**Robotic lawn mower for outdoor autonomy trials**

**Who and why**
- A university field-robotics group tests navigation and sensing on its own lawn. It needs a small battery mower that it can open, rewire and repair.
- Volume: 1 a year.

**Mowing**
- Swath at least 180 mm wide. At least three cutting heights between 30 and 50 mm, changed with hand tools.
- Travel at least 0.4 m/s, on slopes up to 10°.
- Turns round within a circle of 1.1 m.
- 12 V supply, about 90 W in work, one hour per charge.

**Size and mass**
- No more than 800 x 400 x 250 mm, to pass under the benches and between the beds.
- No more than 13 kg, so that one person can carry it.

**Environment**
- Wet grass, dew, a light shower, summer sun.

**Must work with**
- A wire buried 400 mm inside the lawn's edge, carrying coded 1 A pulses near 7 kHz. No part of the mower may pass the lawn's edge.
- The group's controller board: 68.6 x 53.4 mm, four 3.2 mm holes, 5 V.
- The group's charger: 12 V, up to 3 A, 5.5 x 2.1 mm barrel plug.

**Safety**
- Blades at rest within 2 s of a stop command or a lift.
- A lift at any edge is noticed before that edge has risen 120 mm.
- An obstacle met at full speed stops the mower and damages neither.
- EN 50636-2-107 is the guide. No certificate is needed.

**Cost**
- Bought parts and outside work under 600 euros in all. The group's own hours are free.

The designer's answer:

**What the lawn asks of the wheels**

I size the drive at the mass limit of 13 kg. On a 10° slope, gravity takes 128 N x sin 10° = 22 N. Rolling on grass, taken as a tenth of the weight, adds 13 N. That is 35 N, or 1.7 N m at each of two wheels of 100 mm radius.

A wiper gear motor gives 3 N m rated at 50 rpm. Its worm holds the mower on a slope without a brake, and the car trade makes it cheap, so the cost limit decides for it over planetary gear motors. With 200 mm wheels it travels at 3.14 x 0.2 x 50/60 = 0.52 m/s. Wheels of 150 mm would give 0.39 m/s and miss the target. Wheels of 250 mm would use up the whole height limit.

The wheels are 4 mm aluminium sheet with twelve teeth, which bite into turf. They are laser-cut and powder-coated.

**Turning inside 1.1 m**

A steered four-wheeler with a 360 mm wheelbase and 40° of lock turns about a point 429 mm from its centreline. Its outer front corner then sweeps about 1.4 m. Two separately driven wheels and one caster turn on the spot and need no steering motor. The nose tip, 468 mm from the axle, sweeps 0.94 m.

The box end leads and the caster trails under a tapered nose, 363 mm from the axle. Nothing supports the leading end, so the batteries and motor cans lie toward the nose. I estimate the centre of mass at 62 mm from the axle. At 10 kg that holds 6.1 N m against the 6 N m with which both motors, at rated torque in reverse, try to lift the nose. The margin is thin, so the bumper's folded sole also serves as a skid.

With the nose uphill on a 10° slope the margin is gone. I estimate the centre of mass at 20 mm above the axle, so its lever shrinks to 62 x cos 10° - 20 x sin 10° = 58 mm, which holds 5.7 N m. The controller therefore limits each motor to 2 A in reverse. By the motor's rated and stall figures that is about 2 N m, or 4 N m for the pair, and it still backs 13 kg up the slope at 1.7 N m a wheel.

**One hour from 12 V**

90 W for an hour is 90 Wh. A lead-acid battery gives roughly 60% of its rating at that rate. One 7 Ah block yields 50 Wh and two in parallel yield 100 Wh. They weigh 4.2 kg, which the mass limit allows, and lithium would strain the budget. Each has a 20 A fuse at its plus tab.

**Cutting between the wheels**

The wheels' inner faces stand 288 mm apart, which leaves room for a 200 mm cutting circle and its guard. A flat brushless outrunner hangs under the floor and drives the disc directly. A belt would need a second pair of bearings in the wet. At 3,000 rpm and 0.15 N m it gives 47 W, with a tip speed of 31 m/s.

Three blades swing on shouldered bushes, so they fold back from a stone, where a rigid bar would pass the blow to the motor. Each weighs about 4.4 g and pulls 0.0044 x 0.081 x 314² = 35 N. They are 420 stainless, hardened and ground.

Three layers of 4 mm spacers go above or below the disc and give cuts of 36, 40, 44 and 48 mm. The guard reaches 3 mm below the lowest blades. Its leading third is a comb with 8 mm slots that admit grass.

**Noticing a lift at every edge**

A tilt switch that opens at 25° is too late alone: lifted at the bumper, the mower turns about the caster, 635 mm away, and the lip rises 635 x sin 25° = 268 mm. Two more switches share the loop:

- The caster hangs on a slide and drops 4 mm when the nose leaves the ground.
- A hinged feeler slides on the lawn near the bumper. I estimate that its switch opens once the ground falls 26 mm under the shoe. That is 26 x 635/527 = 31 mm at the lip. When the worse side is lifted, the flap's corner lies 361 mm from the line about which the mower tips and the shoe 156 mm, so the corner rises 26 x 361/156 = 60 mm.

The loop holds its own relay, so drives and logic stay dead until someone presses start. A second relay takes a phase off the cutter's controller and shorts it to the next, which brakes the blades without software. The stop button faces up and out beside the trailing nose.

**Staying inside the wire**

A coil at each leading corner hears the signal change sign over the wire. With 0.1 s to react and 2 m/s² of braking, the mower stops in 52 + 68 = 120 mm. The lip, 65 mm ahead of the coils, ends 185 mm past the wire. The axle then stands 35 mm inside it, and turning there would swing the nose 433 mm past. The control software must therefore back off 100 mm before it turns, which leaves 333 mm. If the mower runs nearly along the wire, backing off gains nothing, but the coil that crosses lies 114 mm from the middle, so the nose passes the wire by at most 468 - 114 = 354 mm.

Three sonars look ahead. Below them a sprung flap yields 32 mm at its lip and releases two switches that it holds shut at rest, so no blow reaches them. Its lip is as wide as the top plate, 320 mm; at 236 mm it would miss a post in the outer 42 mm on either side.

**A box for one machine**

No piece can pay for a tool, so the shapes suit sheet cutting, bar turning and printing.

- **Walls:** 3 mm acrylic, laser-cut with every opening. It weighs 3.6 kg/m² against 5.4 for 2 mm aluminium. It is brittle, so the motor bolts clamp through 3.2 mm steel sleeves and load metal only.
- **Floor:** 2 mm 6061 aluminium, which also cools the cutter motor.
- **Posts, motor plates, brackets and flap:** 5052 sheet, which folds without cracking at inner radii of 2 to 3 mm.
- **Top plate:** 10 mm ASA, routed from one side. It stands sun and takes tapping screws. Three pockets remove 0.6 kg.
- **Hubs, slide, spacer and bushes:** turned from bar.
- **Holders, shroud and feeler:** printed in ASA, each with a flat face to print on. The guard is nearly solid PETG.

Each wheel clears its notch in the top plate by 2.5 mm, and a lean of about 1.1° from the floor would close that. A 6 mm rod between the motor plates props them apart. It weighs 20 g, where doubling the floor's thickness would add 0.44 kg.

**Leads, assembly and service**

Every motor stands on the chassis, so no lead crosses a moving joint. Most leads plug into one driver board. A fan under the nose blows out, and air enters through slots behind the bumper.

The floor is filled first, then come walls, motors, flap, board, brace and batteries. The caster, stop arm and rails are fixed to the top plate, which goes on as one unit with eight side screws. Wheels follow, and blades come last. To change the cut, the mower lies on its back and three screws come out.

**Check against the brief**

- Swath: met, 200 mm. Heights: met, four from 36 to 48 mm.
- Speed: met, 0.52 m/s at rated motor speed. Slope: torque met, 1.7 of 3 N m; grip on wet grass to be tested.
- Turning: met, 0.94 m.
- 12 V, 90 W, one hour: about 100 Wh against 90, or 96 at the drive rail's 8 A; to be tested, with little reserve as the batteries age. If it falls short, 9 Ah blocks of the same size must replace them.
- Size: met, 687 x 320 mm and 201 mm high over the caster bolt.
- Mass: met, 10 kg planned. I estimate nearer 11.5 kg as built.
- Weather: to be tested. The boards are varnished and the openings sheltered, but the box is not sealed.
- Wire and lawn edge: to be tested. The sums give at most 354 mm of 400 for a turn at the wire, but they depend on software still to be written. No coil watches the nose: backing 100 mm from a bump just after that turn would put it 454 mm out, so the software must bar it. Braking at 2 m/s² down a wet 10° slope takes 13 x (2 + 1.7) = 48 N; with less grip, the speed must fall.
- Controller: met, by the board's own hole pattern and a 5 V regulator. Charger: the socket matches, but a full charge isn't shown; the blocking diode's drop and the 3 A resettable fuse's derating in summer heat must be worked out.
- Blade stop in 2 s: to be tested; I estimate 1.4 s as a rule.
- Lift: to be tested; 60 mm on firm ground. If dense grass floats the shoe by 20 mm, 46 x 361/156 = 106 mm of the 120. These heights hold for a slow lift: the loop rides out jolts of 0.02 s, so a quick lift goes higher before it opens. At 0.5 m/s that adds 10 mm, where a delay of 0.3 s would add 150 mm; with so short a delay, rough turf may stop the mower more often. Dense grass thus gives 106 + 10 = 116 mm. That leaves 4 mm on an estimate: quick lifts by the flap's corners, in dense grass, are to be tested; if they fail, the cam must let go sooner.
- Obstacle: to be tested. At 13 kg the mower carries 1.8 J and the springs take about 1 J; the rest goes through the brackets into the corner posts. Their strength under that 0.8 J must be worked out with the motors still pushing: the flap is through its 32 mm in 0.06 s, sooner than the controller's 0.1 s. The nose has no bumper, yet swings at up to 0.52 x 468/146 = 1.7 m/s in a turn; it needs one, or slower turns. The flap covers the mower's whole width of 320 mm. A blow at its end twists the flap and its brackets harder, which needs a test of its own.
- EN 50636-2-107: used as a guide, not assessed.
- Cost: not costed; bought parts and outside work must be priced against the 600 euros before ordering. Wiper motors, lead-acid batteries, stock sections and the absence of tooling serve it.

Other weak spots: thin wheels may mark soft turf, and a stalled motor in reverse could lift the nose and tip the mower onto its skid. That would raise the guard while the blades still turn, which is why reverse is limited to 2 A. The limit rests on software still to be written and on an estimated centre of mass, so it is to be tested on the slope with the blades off. If the nose rises all the same, the caster's switch opens the loop, but the blades need their 1.4 s to stop. With the limit, a snagged wheel may be harder to free.

design.py (build123d, millimetres) builds the pieces and their assembly, and ends with product, the parts list, where each made piece names the folder of its shop programs. Its other words: bodies: what moves as one, the first standing still; joins: how the copies of a body hold; joints: a tree, each at 0 in the pose drawn; stops: copies that meet at the end of a range; followers: pushed along until they touch; rolls: how it runs on the floor; springs: their two ends; cables: drawn only; order: each copy with the way it comes from, and how far; show: about six seconds of the product at work; along: threaded on before the wire is fixed; yearly: how many are made in a year; spec: the ratings, loads, sizes and flows of such a product; drives: what moves each axis. Part 1 of 3:

FILE: design.py
"""Home-built robotic lawn mower: a screwed box of white sheet under a long top plate, two toothed wheels on wiper motors, a caster and a cutting disc."""

from math import asin, atan2, cos, degrees, hypot, radians, sin, tan

from build123d import *


# The origin lies on the ground under the middle of the drive axle. The nose points to -Y; the right wheel is at -X.

# Clearance holes
M3_CLEAR, M4_CLEAR, M5_CLEAR, M6_CLEAR, M8_CLEAR = 3.4, 4.5, 5.5, 6.6, 8.5
CLINCH_HOLE, STANDOFF_HOLE = 6.4, 4.2  # M5 clinch nut, M3 clinch standoff
TAPPER_CLEAR, TAPPER_PILOT, TAPPER_DEPTH = 4, 2.7, 8.2  # 3.5 mm screws in plastic

# Box
AXLE_Z = 100
BOX_X, BOX_FRONT, BOX_REAR, BOX_BOTTOM, BOX_TOP = 135, -170, 150, 43, 186
WALL_T = 3  # extruded sheet, within 0.2
IN_X, IN_FRONT, IN_REAR = BOX_X - WALL_T, BOX_FRONT + WALL_T, BOX_REAR - WALL_T
WALL_HOLE = 6  # for M5, with room for the sheet to grow in the sun
CORNER_INSET = 15
SIDE_SCREW_Z, RAIL_Z, END_SCREW_Z = 96, 165, (115, 147)
RAIL_MID_PITCH, RAIL_MID_Z = 126, 177  # two more screws in each side wall, behind the wheel
NECK_CLEAR = 24
VENT_W, VENT_H, VENT_X, VENT_PITCH, VENT_COUNT, VENT_Z = 5, 22, 44, 9, 4, (92, 118)  # in the lee of the bumper

LID_T, LID_X, LID_REAR, LID_CORNER_R = 10, 160, 188, 35
LID_NOTCH_X, LID_NOTCH_Y, LID_NOTCH_RUN = 141.5, 102, 17
LID_NOTCH_R = 4
SHOULDER_Y, NOSE_Y, NOSE_R = -173, -418, 50
POCKET_X, POCKET_W, POCKET_L, POCKET_R, POCKET_DEPTH = 60, 110, 308, 10, 7.8
EAVE_POCKET_Y, EAVE_POCKET_W, EAVE_POCKET_L = 168, 286, 28
NOSE_LEAN = atan2(LID_X, SHOULDER_Y - NOSE_Y) - asin(NOSE_R / hypot(LID_X, SHOULDER_Y - NOSE_Y))

# Floor, corner posts and the rails under the top plate
FLOOR_T, FLOOR_TOP, FLOOR_GAP, FLOOR_CORNER_R = 2, 63, 0.5, 3
FLOOR_UNDER = FLOOR_TOP - FLOOR_T
POST_T, POST_R, POST_LEG, POST_H = 2, 2, 28, 92
POST_RELIEF, POST_FOOT_HOLE = 7, 17
RAIL_W, RAIL_H, RAIL_T, RAIL_L = 20, 30, 2, 308
RAIL_SCREW_PITCH, RAIL_SCREW_COUNT, RAIL_SCREW_IN = 68, 5, 12

WHEEL_D, WHEEL_T, WHEEL_X = 200, 4, 144
TEETH, NOTCH_D, NOTCH_RING_R = 12, 30, 103
WINDOWS, WINDOW_D, WINDOW_RING_R = 3, 43, 55
WHEEL_TURN = {-1: 0, 1: 6}
HUB_BOSS_D, HUB_BOSS_L, HUB_FLANGE_D, HUB_L = 18, 5, 34, 8
SPIGOT_D, SPIGOT_FLATS, SPIGOT_L, SPIGOT_PLAY = 14, 11, 3.7, 0.3
HUB_BORE_D, HUB_BORE_FLATS, HUB_RELIEF_X, HUB_RELIEF_R = 10, 8.1, 3, 1.6  # the reliefs take the sharp corners of the shaft's flats
HUB_SEAT_DEPTH, HUB_CHAMFER = 2, 0.4

# Wiper motors: three M6 bosses on 50.8, shaft with two flats and an M8 end
MOTOR_PCD, MOTOR_NECK_D, MOTOR_SHAFT_D, SHAFT_PLAY = 50.8, 22, 12, 0.1
SLEEVE_D, SLEEVE_BORE, SLEEVE_L, SLEEVE_HOLE = 10, 6.4, WALL_T + 0.2, 10.5  # longer than the wall is thick, so the bolts clamp metal only
GEARBOX_D, WORM_OFFSET, WORM_DEPTH, CAN_D, CAN_FROM, CAN_TO = 72, 33, 29, 56, 44, 122
MOTOR_TABS, MOTOR_TAB_DEPTH, MOTOR_TAB_TOP = (20, 28), 44, 54
PLATE_T, PLATE_R, PLATE_HEAD_R, PLATE_W = 3, 3, 35, 98
PLATE_FOOT_L, PLATE_FOOT_W, PLATE_FOOT_HOLE, PLATE_KNEE, PLATE_BORE = 25, 22, 15, 14, 22.3
MOTOR_X = IN_X - PLATE_T
PLATE_FOOT_Y = (PLATE_W - PLATE_FOOT_W) / 2
BRACE_Y, BRACE_Z, BRACE_D, BRACE_CHAMFER, BRACE_EAR_R = 45, 118, 6, 0.5, 7  # a rod between the two motor plates keeps the wheels upright
BRACE_THREAD, BRACE_DRILL, BRACE_DEPTH, BRACE_MOUTH, BRACE_HEAD_HOLE = 9, 2.5, 12, 3.6, 8  # M3 in each end; the screws' heads lie in the side walls, behind the wheels

# Caster: the outlines give (trail, height)
CASTER_Y, CASTER_TURN, TRAIL = -363, -7, 52
CASTER_D, CASTER_DISC_T, CASTER_CORE_T, CASTER_CORE_D = 100, 2, 7, 99
CASTER_Z = CASTER_D / 2
BEARING_BORE, BEARING_D, BEARING_W, BEARING_SEAT, SEAT_CHAMFER, CASTER_DISC_BORE = 8, 22, 7, 21.9, 0.5, 18  # bearing 608
AXLE_SPACER_D, AXLE_SPACER_BORE, AXLE_SPACER_L = 12, 8.2, 3
SHIELD_D, SHIELD_T = 30, 1.5
STEM_D, STEM_L, STEM_CHAMFER = 22, 35, 0.3
STEM_SPIGOT_D, STEM_PLAY, CASTER_BOLT_L, AXLE_BOLT_L = 12, 0.1, 12, 35
STEM_SPIGOT_L = LID_T - 0.1  # faced to the board as measured: the bolt, at 10 N m, squeezes it 1% and seats on metal
STEM_FLANGE_D, STEM_FLANGE_T, STEM_SCREW_R, STEM_SCREW_ANGLES = 58, 3, 24, (30, 150, 210, 330)  # the flange takes the caster's leverage
CAP_D, CAP_H, STUD_L = 38, 8.5, 14
YOKE_W, YOKE_T, YOKE_TOP, YOKE_FRONT = 28, 1.5, 141.5, 37
FORK_BOLTS = ((23, 132), (29, 116))
LEG_T, LEG_R, LEG_CRANK_Z = 2, 4, (101, 74)
LEG_OUTLINE = ((11, 139), (38, 139), (39, 105), (53, 75), (64, 39), (47, 32), (34, 64), (13, 96))
FORK_GAP = BEARING_W + 2 * (AXLE_SPACER_L + SHIELD_T)
CAP_TOP = BOX_TOP - STEM_L

# Lift sensor: the caster hangs on a slide in its spacer; off the ground it drops, and its pin lets go of a switch
SLIDE_D, SLIDE_PLAY, SLIDE_L, SLIDE_THREAD, SLIDE_DRILL, SLIDE_DROP = 14, 0.05, 32, 17, 6.8, 4
LINER_D, LINER_L, LINER_GRIP, LINER_DEPTH = 16, 8, 0.04, 32.5
PIN_D, PIN_L, PIN_Z, PIN_START, PIN_GRIP, PIN_PLAY = 4, 45, 21, -6.5, 0.02, 0.3
LIFT_Y, LIFT_L, LIFT_W, LIFT_H, LIFT_TRAVEL, LIFT_PRESSED = CASTER_Y + 33.5, 20, 6.4, 10, 3, 2
LIFT_HOLES, LIFT_HOLE, LIFT_PILOT = ((-4.75, -6.5), (4.75, -6.5)), 2.4, 1.7
LIFT_HOLDER_L, LIFT_HOLDER_W, LIFT_EAR_T, LIFT_EAR_X = 42, 10, 3, 16

# Ground feeler: a shoe on a hinged arm slides on the lawn ahead of the blades. When the bumper end or a side is lifted it drops, and its cam lets go of a second lift switch
FEELER_X, FEELER_Y, FEELER_Z = -72, 112, 49  # its hinge, which lies along the way of travel
FEELER_L, FEELER_W, FEELER_T, FEELER_TOP, FEELER_GUSSET, FEELER_PLAY = 100, 24, 6, 8, 20, 0.5
SHOE_R, SHOE_H, SHOE_TIP_R, SHOE_FLANK = 24, 26, 10, 45
CAM_R, CAM_FALL, CAM_HEEL, CAM_DWELL, CAM_RAMP = 15, 2.5, 8, 22, 28  # heel, dwell and ramp in degrees
FEELER_PIN_D, FEELER_PIN_L, FEELER_BORE = 4, 40, 4.5
FEELER_LUG_L, FEELER_LUG_TIP, FEELER_LUG_H, FEELER_SCREW_PITCH = 26, 8, 19, 18
GROMMET_X, GROMMET_Y, GROMMET_HOLE, GROMMET_D, GROMMET_BORE, GROMMET_LIP = -96, 138, 6, 9, 3, 1.5  # in line with the switch's lead
FEELER_DEPTH, SHOE_DROP = FLOOR_UNDER - FEELER_Z, SHOE_H - SHOE_TIP_R - FEELER_TOP  # the hinge under the floor; the centre of the shoe's tip under the hinge
FEELER_PAD_H, FEELER_BACK = FEELER_DEPTH - LIFT_W / 2, CAM_R + LIFT_PRESSED + LIFT_H
FEELER_REST = degrees(asin((FEELER_Z - SHOE_TIP_R) / hypot(FEELER_L, SHOE_DROP)) - atan2(SHOE_DROP, FEELER_L))  # the arm's slope on level ground
FEELER_UP = degrees(atan2(FEELER_TOP, FEELER_L + SHOE_R) - asin(FEELER_DEPTH / hypot(FEELER_TOP, FEELER_L + SHOE_R))) - FEELER_REST  # the shoe meets the floor
FEELER_DOWN = degrees(asin(FEELER_DEPTH / CAM_R)) - CAM_HEEL - FEELER_REST  # the cam's heel meets the floor

# Cutter
CUTTER_Y, CUT_D = -40, 200
CUTTER_HOLES = ((-9.5, 0), (9.5, 0), (0, -12.5), (0, 12.5))  # M3 at 19 and 25
CUTTER_L, CUTTER_BELL_D, CUTTER_SHAFT_D, CUTTER_PCD = 20, 50, 5, 19
LEAD_Y, LEAD_BOSS_D, LEAD_HOLE = -19.5, 7, 7.5
CUP_D, CUP_BORE, CUP_T, CUP_H, CUP_FLANGE_D, CUP_FLANGE_T, CUP_CHAMFER = 64, 59, 4.5, 20, 84, 6, 0.4
DRAIN_D, DRAIN_RING_R, DRAINS = 3, 27.5, 4
SHROUD_BORE, SHROUD_T, SHROUD_LIP, SHROUD_LIP_H, SHROUD_SKIRT, SHROUD_SKIRT_H, SHROUD_SCREW_R, BOSS_D = 48.4, 2, (26, 28.4), 11, (43, 46), 8.5, 49, 8
SHIM_D, SHIM_BORE, SHIM_T, SHIMS, SHIM_RING_R = 8, 4.3, 4, 3, 37  # each layer moved from above the disc to below it raises the cut: 36, 40, 44 or 48
DISC_D, DISC_T, DISC_BORE, BLADES, PIVOT_RING_R = 160, 1.5, CUP_D + 0.2, 3, 70
BLADE_W, BLADE_T, BLADE_HEEL, BLADE_HOLE, BLADE_BEVEL, BLADE_LAND = 18, 1, 9, 7.3, 20, 0.1
BUSH_D, BUSH_L, BUSH_FLANGE_D, BUSH_FLANGE_T, BUSH_BORE = 7, 1.4, 12, 1, 4.2
BLADE_REACH = CUT_D / 2 - PIVOT_RING_R
CUP_Z = FLOOR_UNDER - CUTTER_L - CUP_T
DISC_Z = CUP_Z + CUP_H - CUP_FLANGE_T - SHIMS * SHIM_T - DISC_T
GUARD_R, GUARD_T, GUARD_H, GUARD_SPAN, GUARD_GAP, GUARD_LAND, GUARD_BEVEL = 105, 4.5, 28.5, 120, 0.5, 1.5, 8
GUARD_FLANGE_W, GUARD_FLANGE_T, GUARD_ROOT_H, GUARD_LUG_R, GUARD_LUG_D, GUARD_LUG_T, GUARD_LUG_ANGLE = 5, 2, 18, 116, 16, 6, 40
GUARD_TURNS = [90 + k * GUARD_SPAN for k in (-0.5, 0.5, 1.5)]  # the last third, toward +Y where the grass comes in, is a comb
COMB_SLOT, COMB_PITCH, COMB_SLOTS, COMB_BACK = 8, 7.5, 15, 8

# Batteries, 12 V 7 Ah with 6.3 mm tabs, and what holds them
BATTERY_L, BATTERY_W, BATTERY_H = 151, 65, 94
BATTERY_X, BATTERY_Y = 37, -66.5
TAB_X, TAB_Y, TAB_Z, TAB_L = 22.5, 64, 100, 9
FUSE_Y, FUSE_L, FUSE_W, FUSE_H = -35, 30, 12, 14
BATTERY_PLAY, CLEAT_SLOT = 0.5, 7  # the rear cleat is set to the batteries' length in slots
CLEAT_LEDGE_W, CLEAT_LEDGE_T, CLEAT_H, CLEAT_HORN, CLEAT_BAR, CLEAT_BAR_FROM, CLEAT_HOLE_X = 10, 4, 14, 3.5, 8, 55, 64
CLEAT_INSIDE, CLEAT_TONGUE_W = 2 * (BATTERY_X + BATTERY_PLAY) + BATTERY_W, 2 * (BATTERY_X - BATTERY_PLAY) - BATTERY_W
STRAP_Y, STRAP_L, STRAP_W, STRAP_T, STRAP_R = -95, 130, 32, 3, 4
PAD_L, PAD_W, PAD_T, PAD_SQUEEZE = 126, 28, 6, 2
PILLAR_D, PILLAR_WALL, STRAP_SCREW_L = 8, 1, 110
BATTERY_Z = FLOOR_TOP + CLEAT_LEDGE_T
STRAP_Z = BATTERY_Z + BATTERY_H + PAD_T - PAD_SQUEEZE

# Front wall: 70 mm fan with holes on 61.5, and a toggle switch with a 6 mm bush
FAN_Z, FAN_OPENING, FAN_SIZE, FAN_T, FAN_PITCH = 116, 68, 70, 15, 61.5
FAN_HUB_D, FAN_BLADES, FAN_LEAD_ANGLE = 32, 9, 210
TOGGLE_X, TOGGLE_Z, TOGGLE_HOLE, TOGGLE_THROW, TOGGLE_PIVOT = -83, 137, 6.3, 10, 2.5
START_X, START_Z, START_HOLE, START_TRAVEL = 88, 170, 19.2, 2  # 19 mm start button
JACK_Z, JACK_HOLE, LEAD_NOTCH = 140, 8.2, 12  # charging socket, under the nose and out of the rain; notch for the top plate's leads

# Stop button, 16 mm: it looks up and out from beside the nose, at the end that trails
STOP_ALONG, STOP_IN, STOP_SLOPE, STOP_RUN, STOP_HOLE, STOP_TRAVEL, STOP_DEPTH = 108, 17, 45, 44, 16.2, 4, 20
ARM_T, ARM_R, ARM_W, ARM_FOOT, ARM_END, ARM_CHAMFER = 3, 4, 40, 34, 16, 8
ARM_HOLES = [(-STOP_IN - u, v) for u in (13, 27) for v in (-12, 12)]
CLIP_SIZE, CLIP_LEVEL, CLIP_Y, CLIP_IN, LIFT_LEAD_X = 16, BOX_TOP - 3.2, (-190, -300), 90, -28

# Bumper: a sprung flap whose lip runs below the blades' height. At rest its top edge holds two switches shut
FLAP_T, FLAP_R, FLAP_X, FLAP_LEAN, FLAP_LIP_Y, FLAP_LIP_Z = 1.5, 3, 108, 22, 220, 32.8
FLAP_SOLE, FLAP_WING, FLAP_CORNER = 30, 95, 6  # the sole's depth; how far down the face it widens to the top plate's width
FLAP_CHEEK = ((8, 0), (8, 20), (16, 27), (60, 27), (92, 14), (92, 0))  # down the face, in from it
HINGE_Y, HINGE_Z, FLAP_SWING, SLOT_R, SLOT_LEAN = 174, 114, 21, 30, 8
BRACKET_T, BRACKET_R, BRACKET_X, BRACKET_FOOT_X, BRACKET_Z = 2, 2, 110, 130, (74, 155)
BRACKET_NOSE = ((182, BRACKET_Z[0]), (187, 79), (187, 114), (163, BRACKET_Z[1]))
HINGE_BUSH_L, HINGE_HOLE = 4, 7.3
SPRING_X, SPRING_RUN, SPRING_D, SPRING_WIRE, SPRING_COILS, SPRING_FREE, SPRING_L = 85, 66.5, 14, 1.4, 7, 50, 46
SEAT_Z, SEAT_L, SEAT_W, SEAT_T, SEAT_D, SEAT_PEG_D, SEAT_PEG_L, SEAT_HOLE_X, SEAT_BOSS_H = 56, 36, 22, 3, 16, 10, 5, 13, 8
BUMP_X, BUMP_Z, BUMP_HOLE, BUMP_TRAVEL, BUMP_PRESSED, PLUNGER_TOP = 87, 140, 10.3, 4, 2.5, 13.5

# Rear wall: sonars and the controller
SONAR_X, SONAR_Z, SONAR_PLUG_END = (-66, 0, 66), 165, 24
SONAR_CAN_X, SONAR_CAN_CLEAR, SONAR_HOLES = 13, 16.5, ((-20.5, -8), (20.5, 8))  # HC-SR04
HOLDER_L, HOLDER_W, HOLDER_T, HOLDER_HOLE_X, HOLDER_BOSS_H, HOLDER_RELIEF, SONAR_PILOT = 64, 24, 7, 27.5, 11, 4.4, 1.3
UNO_L, UNO_W, UNO_T, UNO_Z, UNO_SPACER = 68.6, 53.4, 1.6, 72, 5
UNO_HOLES = ((14, 2.5), (15.3, 50.8), (66.1, 7.6), (66.1, 35.6))  # Arduino Uno pattern

# Perimeter wire: an upright pick-up coil at each leading corner, under the eave and away from floor and motors
PICKUP_X, PICKUP_Z, PICKUP_D, PICKUP_L, PICKUP_PLAY = 114, 175, 9.5, 14, 0.4
PICKUP_WALL, PICKUP_SCREW_PITCH = 2, 21
PICKUP_HOLDER_H = PICKUP_D + PICKUP_PLAY + PICKUP_WALL

# On the floor: cutter controller, brake relay, tilt switch and driver board
ESC_X, ESC_Y, ESC_H, ESC_PITCH = 105, 85, 16, 40
RELAY_X, RELAY_Y, RELAY_L, RELAY_W, RELAY_H, RELAY_PITCH, RELAY_TAB_H = -ESC_X, ESC_Y, 32, 27.5, 20, 44, 8
RELAY_COIL, RELAY_COMMON, RELAY_MAKE, RELAY_BREAK = ((-8, -11), (8, -11)), (0, 0), (7, 10), (-7, 10)  # its tabs
TILT_X, TILT_Y, TILT_H, TILT_PITCH = -108, -118, 22, 26
BOARD_L, BOARD_W, BOARD_T, BOARD_R, BOARD_Y, BOARD_HOLE, STANDOFF_L = 160, 96, 1.6, 3, 71, 3.2, 12
BOARD_HOLES = ((-60, -43), (60, -43), (-60, 43), (60, 43), (-60, 2), (60, 2), (0, 12))
BOARD_Z = FLOOR_UNDER + STANDOFF_L
PLUGS = {  # first pin, the way to the next pin in degrees, pitch
    "right battery": ((-48, -33.8), -90, 7.2), "left battery": ((48, -33.8), -90, 7.2),
    "right motor": ((-41.5, 0.5), 0, 5), "left motor": ((36.5, 0.5), 0, 5), "cutter": ((-2.5, -8), 0, 5),
    "box loop": ((-75.5, -22), 90, 2.5), "lid loop": ((-75.5, -3), 90, 2.5), "start": ((32, -33), 0, 3.96),
    "charger": ((-34, -32), 180, 2.5), "fan": ((-14, -7), 0, 2.5), "throttle": ((11.5, -7), 0, 2.5), "brake relay": ((-69, -33), 90, 2.5),
    "right sonar": ((-21.75, 41), 0, 2.5), "middle sonar": ((-3.75, 41), 0, 2.5), "left sonar": ((14.25, 41), 0, 2.5),
    "right bumper": ((-39, 41), 0, 2.5), "left bumper": ((36.5, 41), 0, 2.5), "controller": ((-15.24, 23.7), 0, 2.54),
    "feeler": ((-75.5, 15.5), 90, 2.5), "right coil": ((-73.5, 43), 0, 2), "left coil": ((71.5, 43), 0, 2),
}

SIDES = (-1, 1)
UP, DOWN, FORE, AFT, RIGHT, LEFT = (0, 0, 1), (0, 0, -1), (0, -1, 0), (0, 1, 0), (-1, 0, 0), (1, 0, 0)
BASE = (Align.CENTER, Align.CENTER, Align.MIN)
HANG = (Align.CENTER, Align.CENTER, Align.MAX)


def polar(r, angle):
    return r * cos(radians(angle)), r * sin(radians(angle))


# Hole patterns that two pieces share
CORNER_Y = (BOX_FRONT + CORNER_INSET, BOX_REAR - CORNER_INSET)
RAIL_Y, SIDE_SCREWS = sum(CORNER_Y) / 2, [(y, SIDE_SCREW_Z) for y in CORNER_Y]
RAIL_SCREWS = [(y, RAIL_Z) for y in CORNER_Y] + [(RAIL_Y + s * RAIL_MID_PITCH / 2, RAIL_MID_Z) for s in SIDES]
RAIL_NUTS = [(y - RAIL_Y, BOX_TOP - z) for y, z in RAIL_SCREWS]
END_SCREWS = [(s * (BOX_X - CORNER_INSET), z) for s in SIDES for z in END_SCREW_Z]
RAIL_HOLES = [(k - (RAIL_SCREW_COUNT - 1) / 2) * RAIL_SCREW_PITCH for k in range(RAIL_SCREW_COUNT)]
LID_SCREWS = [(s * (IN_X - RAIL_SCREW_IN), RAIL_Y + u) for s in SIDES for u in RAIL_HOLES]
STEM_HOLES = [polar(STEM_SCREW_R, a) for a in STEM_SCREW_ANGLES]
ARM = Pos(LID_X - STOP_ALONG * sin(NOSE_LEAN), SHOULDER_Y - STOP_ALONG * cos(NOSE_LEAN), BOX_TOP) * Rot(0, 0, -degrees(NOSE_LEAN))  # on the plate's edge, X outward
STEM_SCREWS, ARM_SCREWS = [(x, CASTER_Y + y) for x, y in STEM_HOLES], [tuple((ARM * Pos(u, v)).position)[:2] for u, v in ARM_HOLES]
LIFT_SCREWS = [(s * LIFT_EAR_X, LIFT_Y + (LIFT_W + LIFT_HOLDER_W) / 2) for s in SIDES]
LID_PILOTS = LID_SCREWS + STEM_SCREWS + ARM_SCREWS + LIFT_SCREWS
MOTOR_BOLTS = [polar(MOTOR_PCD / 2, a) for a in (60, 180, 300)]
WALL_BOLTS = [(-u, AXLE_Z + v) for u, v in MOTOR_BOLTS]  # the cans point to the nose, to load the caster
FAN_SCREWS = [(s * FAN_PITCH / 2, FAN_Z + s * FAN_PITCH / 2) for s in SIDES]
POST_FEET = [(s * (IN_X - POST_FOOT_HOLE), y) for y in (IN_FRONT + POST_FOOT_HOLE, IN_REAR - POST_FOOT_HOLE) for s in SIDES]
PLATE_FEET = [(s * (IN_X - PLATE_FOOT_HOLE), k * PLATE_FOOT_Y) for s in SIDES for k in SIDES]
GUARD_SCREWS = [(x, CUTTER_Y + y) for x, y in (polar(GUARD_LUG_R, s * GUARD_LUG_ANGLE - turn) for turn in GUARD_TURNS for s in SIDES)]
CLEAT_Y = BATTERY_L / 2 + BATTERY_PLAY
CLEAT_SCREWS = [(k * CLEAT_HOLE_X, BATTERY_Y + s * (CLEAT_Y + CLEAT_BAR / 2)) for s in SIDES for k in SIDES]
STRAP_SCREWS = [(0, STRAP_Y)]
CUTTER_SCREWS = [(x, CUTTER_Y + y) for x, y in CUTTER_HOLES]
ROTOR_SCREWS = [polar(CUTTER_PCD / 2, a) for a in (45, 135, 225, 315)]
DISC_SCREWS = [polar(SHIM_RING_R, (k + 0.5) * 360 / BLADES) for k in range(BLADES)]
DRAIN_HOLES = [polar(DRAIN_RING_R, k * 360 / DRAINS) for k in range(DRAINS)]
SHROUD_HOLES = [polar(SHROUD_SCREW_R, a) for a in (45, 135, 225, 315)]
SHROUD_SCREWS = [(x, CUTTER_Y + y) for x, y in SHROUD_HOLES]
ESC_SCREWS = [(ESC_X, ESC_Y + s * ESC_PITCH / 2) for s in SIDES]
TILT_SCREWS = [(TILT_X + s * TILT_PITCH / 2, TILT_Y) for s in SIDES]
RELAY_SCREWS = [(RELAY_X, RELAY_Y + s * RELAY_PITCH / 2) for s in SIDES]
UNIT_SCREWS = ESC_SCREWS + TILT_SCREWS + RELAY_SCREWS
STANDOFFS = [(x, BOARD_Y + y) for x, y in BOARD_HOLES]
UNO_SCREWS = [(x - UNO_L / 2, UNO_Z + y) for x, y in UNO_HOLES]
SEAT_SCREWS = [(s * SPRING_X + k * SEAT_HOLE_X, SEAT_Z) for s in SIDES for k in SIDES]
HOLDER_SCREWS = [(x + s * HOLDER_HOLE_X, SONAR_Z) for x in SONAR_X for s in SIDES]
PICKUPS = [(s * PICKUP_X, PICKUP_Z) for s in SIDES]
PICKUP_SCREWS = [(x + s * PICKUP_SCREW_PITCH / 2, z) for x, z in PICKUPS for s in SIDES]
FEELER_HOLES = [(k * FEELER_SCREW_PITCH / 2, s * (FEELER_PIN_L + FEELER_W + 2 * FEELER_PLAY) / 4) for k in SIDES for s in SIDES]
FEELER_SCREWS = [(FEELER_X + x, FEELER_Y + y) for x, y in FEELER_HOLES]
GROMMET = (GROMMET_X, GROMMET_Y)

# The flap's own axes start at its top bend: X runs down its face, Z toward the wall
FLAP_L = (BUMP_Z - FLAP_LIP_Z) / cos(radians(FLAP_LEAN))
FLAP = Plane((0, FLAP_LIP_Y - FLAP_L * sin(radians(FLAP_LEAN)), BUMP_Z), x_dir=(0, *polar(1, FLAP_LEAN - 90)), z_dir=(0, *polar(1, FLAP_LEAN + 180)))
FLAP_BACK = Vector(polar(1, 90 + FLAP_LEAN))  # level, toward the wall
HINGE_PINS = [(HINGE_Y, HINGE_Z), tuple(Vector(HINGE_Y, HINGE_Z) + polar(SLOT_R, SLOT_LEAN - 90))[:2]]  # the pivot, and the pin that ends the swing
CHEEK_HOLES = [(p.X, p.Z) for p in (FLAP.to_local_coords(Vector(0, y, z)) for y, z in HINGE_PINS)]
SPRING_ENDS = {s: [FLAP.from_local_coords((SPRING_RUN, s * SPRING_X, FLAP_T / 2 + depth)) for depth in (SPRING_L, 0)] for s in SIDES}

# Middle lines of the bent pieces
POST_PATH = ((POST_LEG, POST_T / 2), (POST_T / 2, POST_T / 2), (POST_T / 2, POST_LEG))
POST_FOOT_PATH = ((POST_T / 2, POST_H), (POST_T / 2, POST_T / 2), (POST_LEG, POST_T / 2))
PLATE_PATH = ((PLATE_T / 2, PLATE_HEAD_R), (PLATE_T / 2, FLOOR_TOP - AXLE_Z + PLATE_T / 2), (PLATE_FOOT_L, FLOOR_TOP - AXLE_Z + PLATE_T / 2))
FLAP_PATH = (FLAP_BACK * (FLAP.origin.Y - BOX_REAR - PLUNGER_TOP), (0, 0), (FLAP_L, 0), FLAP_BACK * FLAP_SOLE + (FLAP_L, 0))
CHEEK_X, CHEEK_H = FLAP_X - FLAP_T / 2, max(z for _, z in FLAP_CHEEK)
CHEEK_PATH = ((-CHEEK_X, CHEEK_H), (-CHEEK_X, 0), (CHEEK_X, 0), (CHEEK_X, CHEEK_H))
BRACKET_PATH = ((BRACKET_FOOT_X, BOX_REAR + BRACKET_T / 2), (BRACKET_X, BOX_REAR + BRACKET_T / 2), (BRACKET_X, max(y for y, _ in BRACKET_NOSE)))
ARM_KNEE = Vector(-STOP_IN, -ARM_T / 2)
ARM_PATH = (ARM_KNEE - (ARM_FOOT, 0), ARM_KNEE, ARM_KNEE + polar(STOP_RUN + ARM_END, -STOP_SLOPE))
STOP_SEAT = Pos(ARM_KNEE.X, 0, ARM_KNEE.Y) * Rot(0, STOP_SLOPE, 0) * Pos(STOP_RUN, 0, ARM_T / 2)
LEG_UPPER_X, LEG_LOWER_X = YOKE_W / 2 - YOKE_T - LEG_T / 2, (FORK_GAP + LEG_T) / 2
LEG_PATH = ((LEG_UPPER_X, YOKE_TOP), (LEG_UPPER_X, LEG_CRANK_Z[0]), (LEG_LOWER_X, LEG_CRANK_Z[1]), (LEG_LOWER_X, 0))


def bent(path, t, r):
    """Section of a sheet t thick along its middle line, with inner radius r at each bend."""
    points = [Vector(p) for p in path]
    ways = [(b - a).normalized() for a, b in zip(points, points[1:])]
    normals = [Vector(-w.Y, w.X) for w in ways]
    mitres = [normals[0], *[(a + b) / (1 + a.dot(b)) for a, b in zip(normals, normals[1:])], normals[-1]]
    faces = {s: [p + m * (s * t / 2) for p, m in zip(points, mitres)] for s in SIDES}
    with BuildSketch(mode=Mode.PRIVATE) as section:
        Polygon(*faces[-1], *reversed(faces[1]), align=None)
        for k, (a, b) in enumerate(zip(ways, ways[1:]), 1):
            for s in SIDES:
                fillet(section.vertices().sort_by_distance(faces[s][k])[0], r if s * a.cross(b).Z > 0 else r + t)
    return section.sketch


def two_flats(d, across):
    """A round of diameter d with two flats along X."""
    with BuildSketch(mode=Mode.PRIVATE) as section:
        Circle(d / 2)
        Rectangle(2 * d, across, mode=Mode.INTERSECT)
    return section.sketch


def turned(*outline):
    """Half section on the plane XZ from (radius, height) corners, to revolve about Z."""
    with BuildSketch(Plane.XZ, mode=Mode.PRIVATE) as section:
        Polygon(*outline, align=None)
    return section.sketch


# ---------------------------------------------------------------- body

def make_top_plate():
    nose = (NOSE_R * cos(NOSE_LEAN), NOSE_Y - NOSE_R * sin(NOSE_LEAN))
    mouth = LID_NOTCH_Y + LID_NOTCH_RUN
    half = [nose, (LID_X, SHOULDER_Y), (LID_X, -mouth), (LID_NOTCH_X, -LID_NOTCH_Y), (LID_NOTCH_X, LID_NOTCH_Y), (LID_X, mouth), (LID_X, LID_REAR)]
    with BuildPart() as plate:
        with BuildSketch() as outline:
            with BuildLine():
                Polyline(*half, *[(-x, y) for x, y in reversed(half)])
                ThreePointArc((-nose[0], nose[1]), (0, NOSE_Y - NOSE_R), nose)
            make_face()
            fillet(outline.vertices().group_by(Axis.Y)[-1], LID_CORNER_R)
            fillet([v for v in outline.vertices() if abs(abs(v.X) - LID_NOTCH_X) < 0.01], LID_NOTCH_R)
            with Locations((0, CASTER_Y)):
                Circle(STEM_SPIGOT_D / 2, mode=Mode.SUBTRACT)
        extrude(amount=LID_T)
        with Locations(*LID_PILOTS):  # blind pilots for what hangs under it
            Cylinder(TAPPER_PILOT / 2, TAPPER_DEPTH, align=BASE, mode=Mode.SUBTRACT)
        with BuildSketch():  # three pockets save 0.6 kg
            with Locations(*[(s * POCKET_X, RAIL_Y) for s in SIDES]):
                RectangleRounded(POCKET_W, POCKET_L, POCKET_R)
            with Locations((0, EAVE_POCKET_Y)):
                RectangleRounded(EAVE_POCKET_W, EAVE_POCKET_L, POCKET_R)
        extrude(amount=POCKET_DEPTH, mode=Mode.SUBTRACT)
    return plate.part


def wall(start, end, holes, vents=False):
    """A wall with its origin at the axle's height. holes: (diameter, places), heights from the ground."""
    with BuildPart() as panel:
        with BuildSketch():
            with Locations((0, -AXLE_Z)):
                with Locations(((start + end) / 2, (BOX_BOTTOM + BOX_TOP) / 2)):
                    Rectangle(end - start, BOX_TOP - BOX_BOTTOM)
                for d, places in holes:
                    with Locations(*places):
                        Circle(d / 2, mode=Mode.SUBTRACT)
                if vents:
                    with Locations(*[(s * (VENT_X + k * VENT_PITCH), z) for s in SIDES for k in range(VENT_COUNT) for z in VENT_Z]):
                        SlotOverall(VENT_H, VENT_W, rotation=90, mode=Mode.SUBTRACT)
        extrude(amount=WALL_T)
    return panel.part


def make_side_wall():
    return wall(BOX_FRONT, BOX_REAR, [(WALL_HOLE, SIDE_SCREWS + RAIL_SCREWS), (NECK_CLEAR, [(0, AXLE_Z)]), (SLEEVE_HOLE, WALL_BOLTS), (BRACE_HEAD_HOLE, [(BRACE_Y, BRACE_Z)])])


def make_front_wall():
    return wall(-IN_X, IN_X, [(WALL_HOLE, END_SCREWS), (FAN_OPENING, [(0, FAN_Z)]), (M4_CLEAR, FAN_SCREWS), (TOGGLE_HOLE, [(TOGGLE_X, TOGGLE_Z)]),
                              (START_HOLE, [(START_X, START_Z)]), (JACK_HOLE, [(START_X, JACK_Z)]), (LEAD_NOTCH, [(0, BOX_TOP)])])


def make_rear_wall():
    cans = [(x + s * SONAR_CAN_X, SONAR_Z) for x in SONAR_X for s in SIDES]
    return wall(-IN_X, IN_X, [(WALL_HOLE, END_SCREWS), (SONAR_CAN_CLEAR, cans), (TAPPER_CLEAR, HOLDER_SCREWS + SEAT_SCREWS + PICKUP_SCREWS), (M3_CLEAR, UNO_SCREWS),
                              (BUMP_HOLE, [(s * BUMP_X, BUMP_Z) for s in SIDES]), (LEAD_HOLE, PICKUPS)], vents=True)


def make_floor():
    holes = [(M5_CLEAR, POST_FEET + PLATE_FEET), (TAPPER_CLEAR, CLEAT_SCREWS[:2] + SHROUD_SCREWS + FEELER_SCREWS), (M3_CLEAR, CUTTER_SCREWS + UNIT_SCREWS),
             (LEAD_HOLE, [(0, CUTTER_Y + LEAD_Y)]), (GROMMET_HOLE, [GROMMET]), (CLINCH_HOLE, STRAP_SCREWS + GUARD_SCREWS), (STANDOFF_HOLE, STANDOFFS)]
    with BuildPart() as floor:
        with BuildSketch():
            with Locations((0, (IN_FRONT + IN_REAR) / 2)):
                RectangleRounded(2 * (IN_X - FLOOR_GAP), IN_REAR - IN_FRONT - 2 * FLOOR_GAP, FLOOR_CORNER_R)
            for d, places in holes:
                with Locations(*places):
                    Circle(d / 2, mode=Mode.SUBTRACT)
            with Locations(*CLEAT_SCREWS[2:]):
                SlotOverall(CLEAT_SLOT, TAPPER_CLEAR, rotation=90, mode=Mode.SUBTRACT)
        extrude(amount=FLOOR_T)
    return floor.part


POST_HOLES = [(CORNER_INSET - WALL_T, z - FLOOR_TOP) for z in (SIDE_SCREW_Z, *END_SCREW_Z)]


def make_corner_post():  # both legs carry all three holes, so one post fits all four corners
    with BuildPart() as post:
        with BuildSketch(Plane.XY.offset(POST_RELIEF)):
            add(bent(POST_PATH, POST_T, POST_R))
        extrude(amount=POST_H - POST_RELIEF)
        with BuildSketch(Plane.YZ.offset(POST_RELIEF)):
            add(bent(POST_FOOT_PATH, POST_T, POST_R))
        extrude(amount=POST_LEG - POST_RELIEF)
        for leg in (Plane.XZ, Plane.YZ):
            with BuildSketch(leg):
                with Locations(*POST_HOLES):
                    Circle(M5_CLEAR / 2)
            extrude(amount=POST_T, both=True, mode=Mode.SUBTRACT)
        with Locations((POST_FOOT_HOLE, POST_FOOT_HOLE)):
            Cylinder(M5_CLEAR / 2, POST_T, align=BASE, mode=Mode.SUBTRACT)
    return post.part


def make_lid_rail():  # stock angle along X; its side screws free the top plate
    with BuildPart() as rail:
        with BuildSketch(Plane.YZ):
            Polygon((0, 0), (RAIL_W, 0), (RAIL_W, RAIL_T), (RAIL_T, RAIL_T), (RAIL_T, RAIL_H), (0, RAIL_H), align=None)
        extrude(amount=RAIL_L / 2, both=True)
        with Locations(*[(u, RAIL_SCREW_IN) for u in RAIL_HOLES]):
            Cylinder(TAPPER_CLEAR / 2, RAIL_T, align=BASE, mode=Mode.SUBTRACT)
        with BuildSketch(Plane.XZ):
            with Locations(*RAIL_NUTS):
                Circle(CLINCH_HOLE / 2)
        extrude(amount=-RAIL_T, mode=Mode.SUBTRACT)
    return rail.part


# ---------------------------------------------------------------- wheel drives

def motor_plate_outline(foot_end):
    """The plate about the axle, with its two feet running down to foot_end."""
    knee = FLOOR_TOP - AXLE_Z + PLATE_KNEE
    touch = polar(PLATE_HEAD_R, degrees(atan2(knee, PLATE_W / 2)) + 90 - degrees(asin(PLATE_HEAD_R / hypot(knee, PLATE_W / 2))))
    arch = PLATE_W / 2 - PLATE_FOOT_W
    under = FLOOR_TOP - AXLE_Z + PLATE_T + PLATE_R + 2
    half = [touch, (PLATE_W / 2, knee), (PLATE_W / 2, foot_end), (arch, foot_end), (arch, under)]
    with BuildSketch(mode=Mode.PRIVATE) as outline:
        with BuildLine():
            Polyline(*half, *[(-x, y) for x, y in reversed(half)])
            ThreePointArc((-touch[0], touch[1]), (0, PLATE_HEAD_R), touch)
        make_face()
        for s in SIDES:  # two ears, so that one plate takes the brace on either side of the box
            ear = Vector(s * BRACE_Y, BRACE_Z - AXLE_Z)
            SlotCenterPoint(ear / 2, ear, 2 * BRACE_EAR_R)
            fillet(outline.vertices().sort_by_distance(ear)[2:4], PLATE_R)
            with Locations(ear):
                Circle(M3_CLEAR / 2, mode=Mode.SUBTRACT)
        Circle(PLATE_BORE / 2, mode=Mode.SUBTRACT)
        with PolarLocations(MOTOR_PCD / 2, 6):  # six holes suit either hand of motor
            Circle(M6_CLEAR / 2, mode=Mode.SUBTRACT)
    return outline.sketch


def make_motor_plate():
    with BuildPart() as plate:
        with BuildSketch(Plane.YZ):
            add(bent(PLATE_PATH, PLATE_T, PLATE_R))
        extrude(amount=PLATE_W, both=True)
        with BuildSketch(Plane.XZ):
            add(motor_plate_outline(-AXLE_Z))
        extrude(amount=PLATE_FOOT_L, both=True, mode=Mode.INTERSECT)
        with Locations(*[(s * PLATE_FOOT_Y, PLATE_FOOT_HOLE, FLOOR_TOP - AXLE_Z) for s in SIDES]):
            Cylinder(M5_CLEAR / 2, PLATE_T, align=BASE, mode=Mode.SUBTRACT)
    return plate.part


def make_motor_brace():
    with BuildPart() as brace:
        Cylinder(BRACE_D / 2, 2 * MOTOR_X)
        chamfer(brace.edges().filter_by(GeomType.CIRCLE), BRACE_CHAMFER)
        with Locations(*[Plane((0, 0, s * MOTOR_X), z_dir=(0, 0, s)) for s in SIDES]):
            Cylinder(BRACE_DRILL / 2, BRACE_DEPTH, align=HANG, mode=Mode.SUBTRACT)
            Cylinder(3 / 2, BRACE_THREAD, align=HANG, mode=Mode.SUBTRACT)
            Cone(0, BRACE_MOUTH / 2, BRACE_MOUTH / 2, align=HANG, mode=Mode.SUBTRACT)
    return brace.part


def make_drive_wheel():
    with BuildPart() as wheel:
        with BuildSketch():
            Circle(WHEEL_D / 2)
            with PolarLocations(NOTCH_RING_R, TEETH, start_angle=180 / TEETH):
                Circle(NOTCH_D / 2, mode=Mode.SUBTRACT)
            with PolarLocations(WINDOW_RING_R, WINDOWS, start_angle=90):
                Circle(WINDOW_D / 2, mode=Mode.SUBTRACT)
            add(two_flats(SPIGOT_D + SPIGOT_PLAY, SPIGOT_FLATS + SPIGOT_PLAY), mode=Mode.SUBTRACT)
        extrude(amount=WHEEL_T)
    return wheel.part


def hub_bore():
    with BuildSketch(mode=Mode.PRIVATE) as bore:
        add(two_flats(HUB_BORE_D, HUB_BORE_FLATS))
        Rectangle(2 * HUB_RELIEF_X, HUB_BORE_FLATS)
        with GridLocations(2 * HUB_RELIEF_X, HUB_BORE_FLATS - 2 * HUB_RELIEF_R, 2, 2):
            Circle(HUB_RELIEF_R)
    return bore.sketch


def make_wheel_hub():  # takes the torque from the shaft's flats to the wheel's; the nut, at 15 N m, draws its counterbore onto the shoulder
    top, c = HUB_L + SPIGOT_L, HUB_CHAMFER
    with BuildPart() as hub:
        revolve(turned((0, 0), (HUB_BOSS_D / 2 - c, 0), (HUB_BOSS_D / 2, c), (HUB_BOSS_D / 2, HUB_BOSS_L), (HUB_FLANGE_D / 2, HUB_BOSS_L), (HUB_FLANGE_D / 2, HUB_L),
                       (SPIGOT_D / 2, HUB_L), (SPIGOT_D / 2, top - c), (SPIGOT_D / 2 - c, top), (0, top)).faces(), Axis.Z)
        with Locations(*[(0, s * (SPIGOT_FLATS + SPIGOT_D) / 2, HUB_L) for s in SIDES]):
            Box(SPIGOT_D, SPIGOT_D, SPIGOT_L, align=BASE, mode=Mode.SUBTRACT)
        extrude(hub_bore(), amount=top, dir=UP, mode=Mode.SUBTRACT)
        Cylinder(MOTOR_SHAFT_D / 2, HUB_SEAT_DEPTH, align=BASE, mode=Mode.SUBTRACT)
        Cone(MOTOR_SHAFT_D / 2 + c, 0, MOTOR_SHAFT_D / 2 + c, align=BASE, mode=Mode.SUBTRACT)
    return hub.part


def make_wiper_motor(hand):  # shaft along Z, bosses on z = 0, can toward +X, worm toward hand * Y
    worm = Plane(origin=(0, hand * WORM_OFFSET, -WORM_DEPTH), z_dir=(1, 0, 0))
    with BuildPart() as motor:
        revolve(turned((0, 6), (MOTOR_NECK_D / 2 - 0.6, 6), (MOTOR_NECK_D / 2, 5.4), (MOTOR_NECK_D / 2, -4), (15, -13), (GEARBOX_D / 2 - 4, -14), (GEARBOX_D / 2 - 1, -17),
                       (GEARBOX_D / 2 - 1, -39), (GEARBOX_D / 2, -39), (GEARBOX_D / 2, -44), (30, -44), (27, -48), (0, -48)).faces(), Axis.Z)
        with Locations(*MOTOR_BOLTS):
            Cylinder(6.5, 18, align=HANG)
        with PolarLocations(15, 3, start_angle=60):
            with Locations((0, 0, -4)):
                Box(14, 3, 12, align=HANG)
        for d, start, end in ((16, -34, -26), (24, -26, 30), (CAN_D + 2, CAN_FROM - 8, CAN_FROM), (20, CAN_TO, CAN_TO + 8)):
            with Locations(worm.offset(start)):
                Cylinder(d / 2, end - start, align=BASE)
        with Locations(worm.offset(CAN_FROM - 20)):
            Cone(11, CAN_D / 2 - 6, 12, align=BASE)
        with BuildPart(worm.offset(CAN_FROM)) as can:
            Cylinder(CAN_D / 2, CAN_TO - CAN_FROM, align=BASE)
            fillet(can.edges().group_by(Axis.X)[-1], 7)
        with Locations((sum(MOTOR_TABS) / 2, hand * (MOTOR_TAB_TOP - 18), 2 - MOTOR_TAB_DEPTH)):
            Box(18, 22, 12)
        with Locations(*[(u, hand * (MOTOR_TAB_TOP - 4), -MOTOR_TAB_DEPTH) for u in MOTOR_TABS]):
            Box(0.8, 8, 6.3)
        with Locations(*MOTOR_BOLTS):
            Cylinder(3, 15, align=HANG, mode=Mode.SUBTRACT)
        with Locations((0, 0, -40)):
            Cylinder(MOTOR_SHAFT_D / 2, 50, align=BASE, mode=Mode.SUBTRACT)
    return motor.part


SHOULDER = WHEEL_X - HUB_L + HUB_SEAT_DEPTH - MOTOR_X
FLATS_END, SHAFT_END = WHEEL_X + 3 - MOTOR_X, WHEEL_X + WHEEL_T + 8 - MOTOR_X

def make_wiper_shaft():
    r = (MOTOR_SHAFT_D - SHAFT_PLAY) / 2
    with BuildPart() as shaft:
        revolve(turned((0, -39.9), (r, -39.9), (r, SHOULDER), (4, SHOULDER), (4, SHAFT_END - 0.6), (3.4, SHAFT_END), (0, SHAFT_END)).faces(), Axis.Z)
        with BuildSketch(Plane.XY.offset(SHOULDER)):
            add(two_flats(HUB_BORE_D - SHAFT_PLAY, HUB_BORE_FLATS - SHAFT_PLAY))
        extrude(amount=FLATS_END - SHOULDER)
    return shaft.part


# ---------------------------------------------------------------- caster

def make_caster_spacer():  # guides the slide; its slot keeps the slide from turning and ends its drop
    r, bore, c, spigot, top = STEM_D / 2, LINER_D / 2, STEM_CHAMFER, (STEM_SPIGOT_D - STEM_PLAY) / 2, STEM_L + STEM_SPIGOT_L
    flange, under = STEM_FLANGE_D / 2, STEM_L - STEM_FLANGE_T
    with BuildPart() as spacer:
        revolve(turned((bore + c, 0), (r - c, 0), (r, c), (r, under), (flange, under), (flange, STEM_L), (spigot, STEM_L), (spigot, top - c), (spigot - c, top),
                       (4, top), (4, LINER_DEPTH), (bore, LINER_DEPTH), (bore, c)).faces(), Axis.Z)
        with Locations(*[(x, y, under) for x, y in STEM_HOLES]):
            Cylinder(TAPPER_CLEAR / 2, STEM_FLANGE_T, align=BASE, mode=Mode.SUBTRACT)
        with BuildSketch(Plane.XZ):
            with Locations((0, PIN_Z + (PIN_PLAY - SLIDE_DROP) / 2)):
                SlotCenterToCenter(SLIDE_DROP, PIN_D + PIN_PLAY, rotation=90)
        extrude(amount=-STEM_D, mode=Mode.SUBTRACT)
    return spacer.part


def make_caster_slide():  # tapped M8 for the swivel's stud
    r, c = (SLIDE_D - SLIDE_PLAY) / 2, STEM_CHAMFER
    with BuildPart() as slide:
        revolve(turned((4, 0), (r - c, 0), (r, c), (r, SLIDE_L - c), (r - c, SLIDE_L), (SLIDE_DRILL / 2, SLIDE_L), (SLIDE_DRILL / 2, SLIDE_THREAD), (4, SLIDE_THREAD)).faces(), Axis.Z)
        with Locations(Plane.XZ * Pos(0, PIN_Z)):
            Cylinder((PIN_D - PIN_GRIP) / 2, SLIDE_D + 1, mode=Mode.SUBTRACT)
    return slide.part


def make_lift_pin():
    with BuildPart() as dowel:
        Cylinder(PIN_D / 2, PIN_L, align=BASE)
        chamfer(dowel.edges().filter_by(GeomType.CIRCLE), 0.4)
    return dowel.part


def make_lift_holder():  # the switch lies on z = 0, the top plate on y = 0
    with BuildPart() as holder:
        with BuildSketch():
            Rectangle(LIFT_L, LIFT_H, align=(Align.CENTER, Align.MAX))
            Rectangle(LIFT_HOLDER_L, LIFT_EAR_T, align=(Align.CENTER, Align.MAX))
            with Locations(*LIFT_HOLES):
                Circle(LIFT_PILOT / 2, mode=Mode.SUBTRACT)
        extrude(amount=LIFT_HOLDER_W)
        with BuildSketch(Plane.XZ):
            with Locations(*[(s * LIFT_EAR_X, LIFT_HOLDER_W / 2) for s in SIDES]):
                Circle(TAPPER_CLEAR / 2)
        extrude(amount=LIFT_EAR_T, mode=Mode.SUBTRACT)
    return holder.part


def make_lift_switch():  # its plunger points to -Y
    with BuildPart() as switch:
        with BuildSketch():
            with Locations((0, -LIFT_H)):
                Rectangle(LIFT_L, LIFT_H - 0.5, align=(Align.CENTER, Align.MIN))
            with Locations(*LIFT_HOLES):
                Circle(LIFT_HOLE / 2, mode=Mode.SUBTRACT)
        extrude(amount=-LIFT_W)
        with Locations(Plane.XZ * Pos(0, -LIFT_W / 2, LIFT_H)):
            Cylinder(1.5, 6, align=HANG, mode=Mode.SUBTRACT)
    return switch.part


def make_lift_plunger():
    with BuildPart() as plunger:
        Cylinder(1.46, 7, align=BASE)
        fillet(plunger.edges().group_by(Axis.Z)[0], 1.4)  # a domed tip, which rides on a cam
    return plunger.part


def make_swivel_cap():  # stud, upper ball cup, king pin and lower cup; the cap's top is z = 0
    under = YOKE_TOP - YOKE_T - CAP_TOP - 0.1
    with BuildPart() as cap:
        Cylinder(CAP_D / 2, CAP_H, align=HANG)
        fillet(cap.edges().group_by(Axis.Z)[-1], 5.5)
        fillet(cap.edges().group_by(Axis.Z)[0], 2.5)
        revolve(turned((0, STUD_L), (3.4, STUD_L), (4, STUD_L - 0.6), (4, 0), (5, -CAP_H), (5, under), (9.5, under), (9.5, under - 2), (7, under - 3.5), (0, under - 3.5)).faces(), Axis.Z)
    return cap.part


def make_swivel_yoke():  # pressed yoke; the wheel trails toward +Y
    low = FORK_BOLTS[1]
    with BuildPart() as yoke:
        for inset, mode in ((0, Mode.ADD), (YOKE_T, Mode.SUBTRACT)):
            with BuildPart(mode=mode) as shell:
                with BuildSketch(Plane.XY.offset(YOKE_TOP - inset)):
                    with Locations((0, YOKE_FRONT)):
                        SlotCenterToCenter(2 * YOKE_FRONT, YOKE_W - 2 * inset, rotation=90)
                extrude(amount=-45)
                fillet(shell.edges().group_by(Axis.Z)[-1], 2 - inset)
        with BuildSketch(Plane.YZ) as cheek:
            Polygon((-15, YOKE_TOP), (-15, YOKE_TOP - 6), (-4, YOKE_TOP - 8), (13, low[1] + 8), (low[0] - 6, low[1] - 8), (YOKE_FRONT + 1, low[1] - 8), (YOKE_FRONT, YOKE_TOP), align=None)
            fillet(cheek.vertices().group_by(Axis.Y)[0], 7)
            with Locations(*FORK_BOLTS):
                Circle(M5_CLEAR / 2, mode=Mode.SUBTRACT)
        extrude(amount=YOKE_W, both=True, mode=Mode.INTERSECT)
        with Locations((0, 0, YOKE_TOP)):
            Cylinder(11.5, CAP_TOP - CAP_H - YOKE_TOP, align=BASE)
            Cylinder(5.05, 8, mode=Mode.SUBTRACT)
    return yoke.part


def fork_leg(side):
    """A flat bar, cranked inward from the yoke's cheek to the wheel."""
    with BuildPart() as leg:
        with BuildSketch(Plane.XZ):
            add(bent([(side * x, z) for x, z in LEG_PATH], LEG_T, LEG_R))
        extrude(amount=-2 * TRAIL)
        with BuildSketch(Plane.YZ):
            Polygon(*LEG_OUTLINE, align=None)
            with Locations(*FORK_BOLTS):
                Circle(M5_CLEAR / 2, mode=Mode.SUBTRACT)
            with Locations((TRAIL, CASTER_Z)):
                Circle(M8_CLEAR / 2, mode=Mode.SUBTRACT)
        extrude(amount=YOKE_W, both=True, mode=Mode.INTERSECT)
    return leg.part


def make_right_fork_leg():
    return fork_leg(1)


def make_left_fork_leg():
    return fork_leg(-1)


def ring(outer, bore, length):
    with BuildPart() as part:
        Cylinder(outer / 2, length, align=BASE)
        Cylinder(bore / 2, length, align=BASE, mode=Mode.SUBTRACT)
    return part.part


def make_caster_disc():
    return ring(CASTER_D, CASTER_DISC_BORE, CASTER_DISC_T)


def make_caster_core():  # the two discs shut the bearing in
    with BuildPart() as core:
        Cylinder(CASTER_CORE_D / 2, CASTER_CORE_T, align=BASE)
        Cylinder(BEARING_SEAT / 2, CASTER_CORE_T, align=BASE, mode=Mode.SUBTRACT)
        chamfer(core.edges().group_by(Axis.Z)[-1].sort_by(SortBy.LENGTH)[0], SEAT_CHAMFER)
    return core.part


def make_wall_sleeve():
    return ring(SLEEVE_D, SLEEVE_BORE, SLEEVE_L)


def make_axle_spacer():
    return ring(AXLE_SPACER_D, AXLE_SPACER_BORE, AXLE_SPACER_L)


# ---------------------------------------------------------------- ground feeler

def make_feeler_arm():  # hinged about Y; the cam behind the hinge holds the switch shut until the shoe hangs well below the wheels
    under = FEELER_TOP - FEELER_T
    heel, crest, foot = polar(CAM_R, 180 - CAM_HEEL), polar(CAM_R, 180 + CAM_DWELL), polar(CAM_R - CAM_FALL, 180 + CAM_DWELL + CAM_RAMP)
    with BuildPart() as arm:
        with BuildSketch(Plane.XZ):
            with BuildLine():
                Polyline(foot, (FEELER_GUSSET, under), (FEELER_L, under), (FEELER_L, FEELER_TOP), (-FEELER_TOP, FEELER_TOP), heel)
                ThreePointArc(heel, (-CAM_R, 0), crest)
                ThreePointArc(crest, polar(CAM_R - CAM_FALL / 2, 180 + CAM_DWELL + CAM_RAMP / 2), foot)
            make_face()
            Circle(FEELER_BORE / 2, mode=Mode.SUBTRACT)
        extrude(amount=FEELER_W / 2, both=True)
        with BuildSketch(Plane.XZ):  # the shoe is a cone, so it rides up whichever way the mower moves
            with BuildLine():
                tip = CenterArc((FEELER_L, -SHOE_DROP), SHOE_TIP_R, -90, SHOE_FLANK)
                Polyline(tip @ 1, (FEELER_L + SHOE_R, under), (FEELER_L + SHOE_R, FEELER_TOP), (FEELER_L, FEELER_TOP), tip @ 0)
            make_face()
        revolve(axis=Axis((FEELER_L, 0, 0), UP))
    return arm.part


def make_feeler_bracket():  # hangs from the floor with z = 0: a fork for the arm, with a pad for the switch behind it
    with BuildPart() as bracket:
        with BuildSketch(Plane.XZ):
            Polygon((-FEELER_BACK, 0), (FEELER_LUG_L / 2, 0), (FEELER_LUG_L / 2, FEELER_PAD_H), (FEELER_LUG_TIP / 2, FEELER_LUG_H),
                    (-FEELER_LUG_TIP / 2, FEELER_LUG_H), (-FEELER_LUG_L / 2, FEELER_PAD_H), (-FEELER_BACK, FEELER_PAD_H), align=None)
            with Locations((0, FEELER_DEPTH)):
                Circle(FEELER_PIN_D / 2, mode=Mode.SUBTRACT)
        extrude(amount=FEELER_PIN_L / 2, both=True)
        Box(2 * (FEELER_BACK - LIFT_H), FEELER_W + 2 * FEELER_PLAY, FEELER_LUG_H, align=BASE, mode=Mode.SUBTRACT)
        with Locations(*FEELER_HOLES):
            Cylinder(TAPPER_PILOT / 2, TAPPER_DEPTH, align=BASE, mode=Mode.SUBTRACT)
        with Locations(*[(-FEELER_BACK - v, u) for u, v in LIFT_HOLES]):
            Cylinder(LIFT_PILOT / 2, FEELER_PAD_H, align=BASE, mode=Mode.SUBTRACT)
    return bracket.part


def make_feeler_pin():
    with BuildPart() as spring_pin:
        Cylinder(FEELER_PIN_D / 2, FEELER_PIN_L)
        chamfer(spring_pin.edges().filter_by(GeomType.CIRCLE), 0.4)
        Hole(FEELER_PIN_D / 4)
    return spring_pin.part


def make_grommet():  # its groove starts at z = 0
    bore, neck, lip, top = GROMMET_BORE / 2, GROMMET_HOLE / 2, GROMMET_D / 2, FLOOR_T + GROMMET_LIP
    with BuildPart() as grommet:
        revolve(turned((bore, -GROMMET_LIP), (lip, -GROMMET_LIP), (lip, 0), (neck, 0), (neck, FLOOR_T), (lip, FLOOR_T), (lip, top), (bore, top)).faces(), Axis.Z)
    return grommet.part


# ---------------------------------------------------------------- cutter

def make_cutter_stator():  # hangs from z = 0
    with BuildPart() as stator:
        revolve(turned((0, 0), (24, 0), (24, -5), (7, -5), (7, -6), (21.5, -6), (21.5, -13), (7, -13), (7, -13.9), (2.53, -13.9), (2.53, -1), (0, -1)).faces(), Axis.Z)
        with Locations(*CUTTER_HOLES):
            Cylinder(1.5, 5, align=HANG, mode=Mode.SUBTRACT)
        with Locations((0, LEAD_Y)):  # the grommet round the three leads is drawn as part of the motor
            Cylinder(LEAD_BOSS_D / 2, 5, align=BASE)
    return stator.part


def make_cutter_rotor():
    r, shaft = CUTTER_BELL_D / 2, CUTTER_SHAFT_D / 2 - 0.01
    with BuildPart() as rotor:
        revolve(turned((0, -1.5), (shaft, -1.5), (shaft, -14), (22, -14), (22, -5.5), (r, -5.5), (r, 2 - CUTTER_L), (r - 2, -CUTTER_L), (shaft, -CUTTER_L),
                       (shaft, -CUTTER_L - 4), (shaft - 0.4, -CUTTER_L - 4.4), (0, -CUTTER_L - 4.4)).faces(), Axis.Z)
        with Locations(*[(x, y, -CUTTER_L) for x, y in ROTOR_SCREWS]):
            Cylinder(1.5, 6, align=BASE, mode=Mode.SUBTRACT)
    return rotor.part


def make_cutter_hub():  # a drained cup over the bell; the disc slides on its wall to the height wanted
    r, wall, c, under = CUTTER_SHAFT_D / 2, CUP_D / 2, CUP_CHAMFER, CUP_H - CUP_FLANGE_T
    with BuildPart() as hub:
        revolve(turned((r, 0), (wall - c, 0), (wall, c), (wall, under), (CUP_FLANGE_D / 2, under), (CUP_FLANGE_D / 2, CUP_H),
                       (CUP_BORE / 2, CUP_H), (CUP_BORE / 2, CUP_T), (r + c, CUP_T), (r, CUP_T - c)).faces(), Axis.Z)
        for d, places, depth in ((M3_CLEAR, ROTOR_SCREWS, CUP_T), (DRAIN_D, DRAIN_HOLES, CUP_T), (4, DISC_SCREWS, CUP_H)):
            with Locations(*places):
                Cylinder(d / 2, depth, align=BASE, mode=Mode.SUBTRACT)
    return hub.part
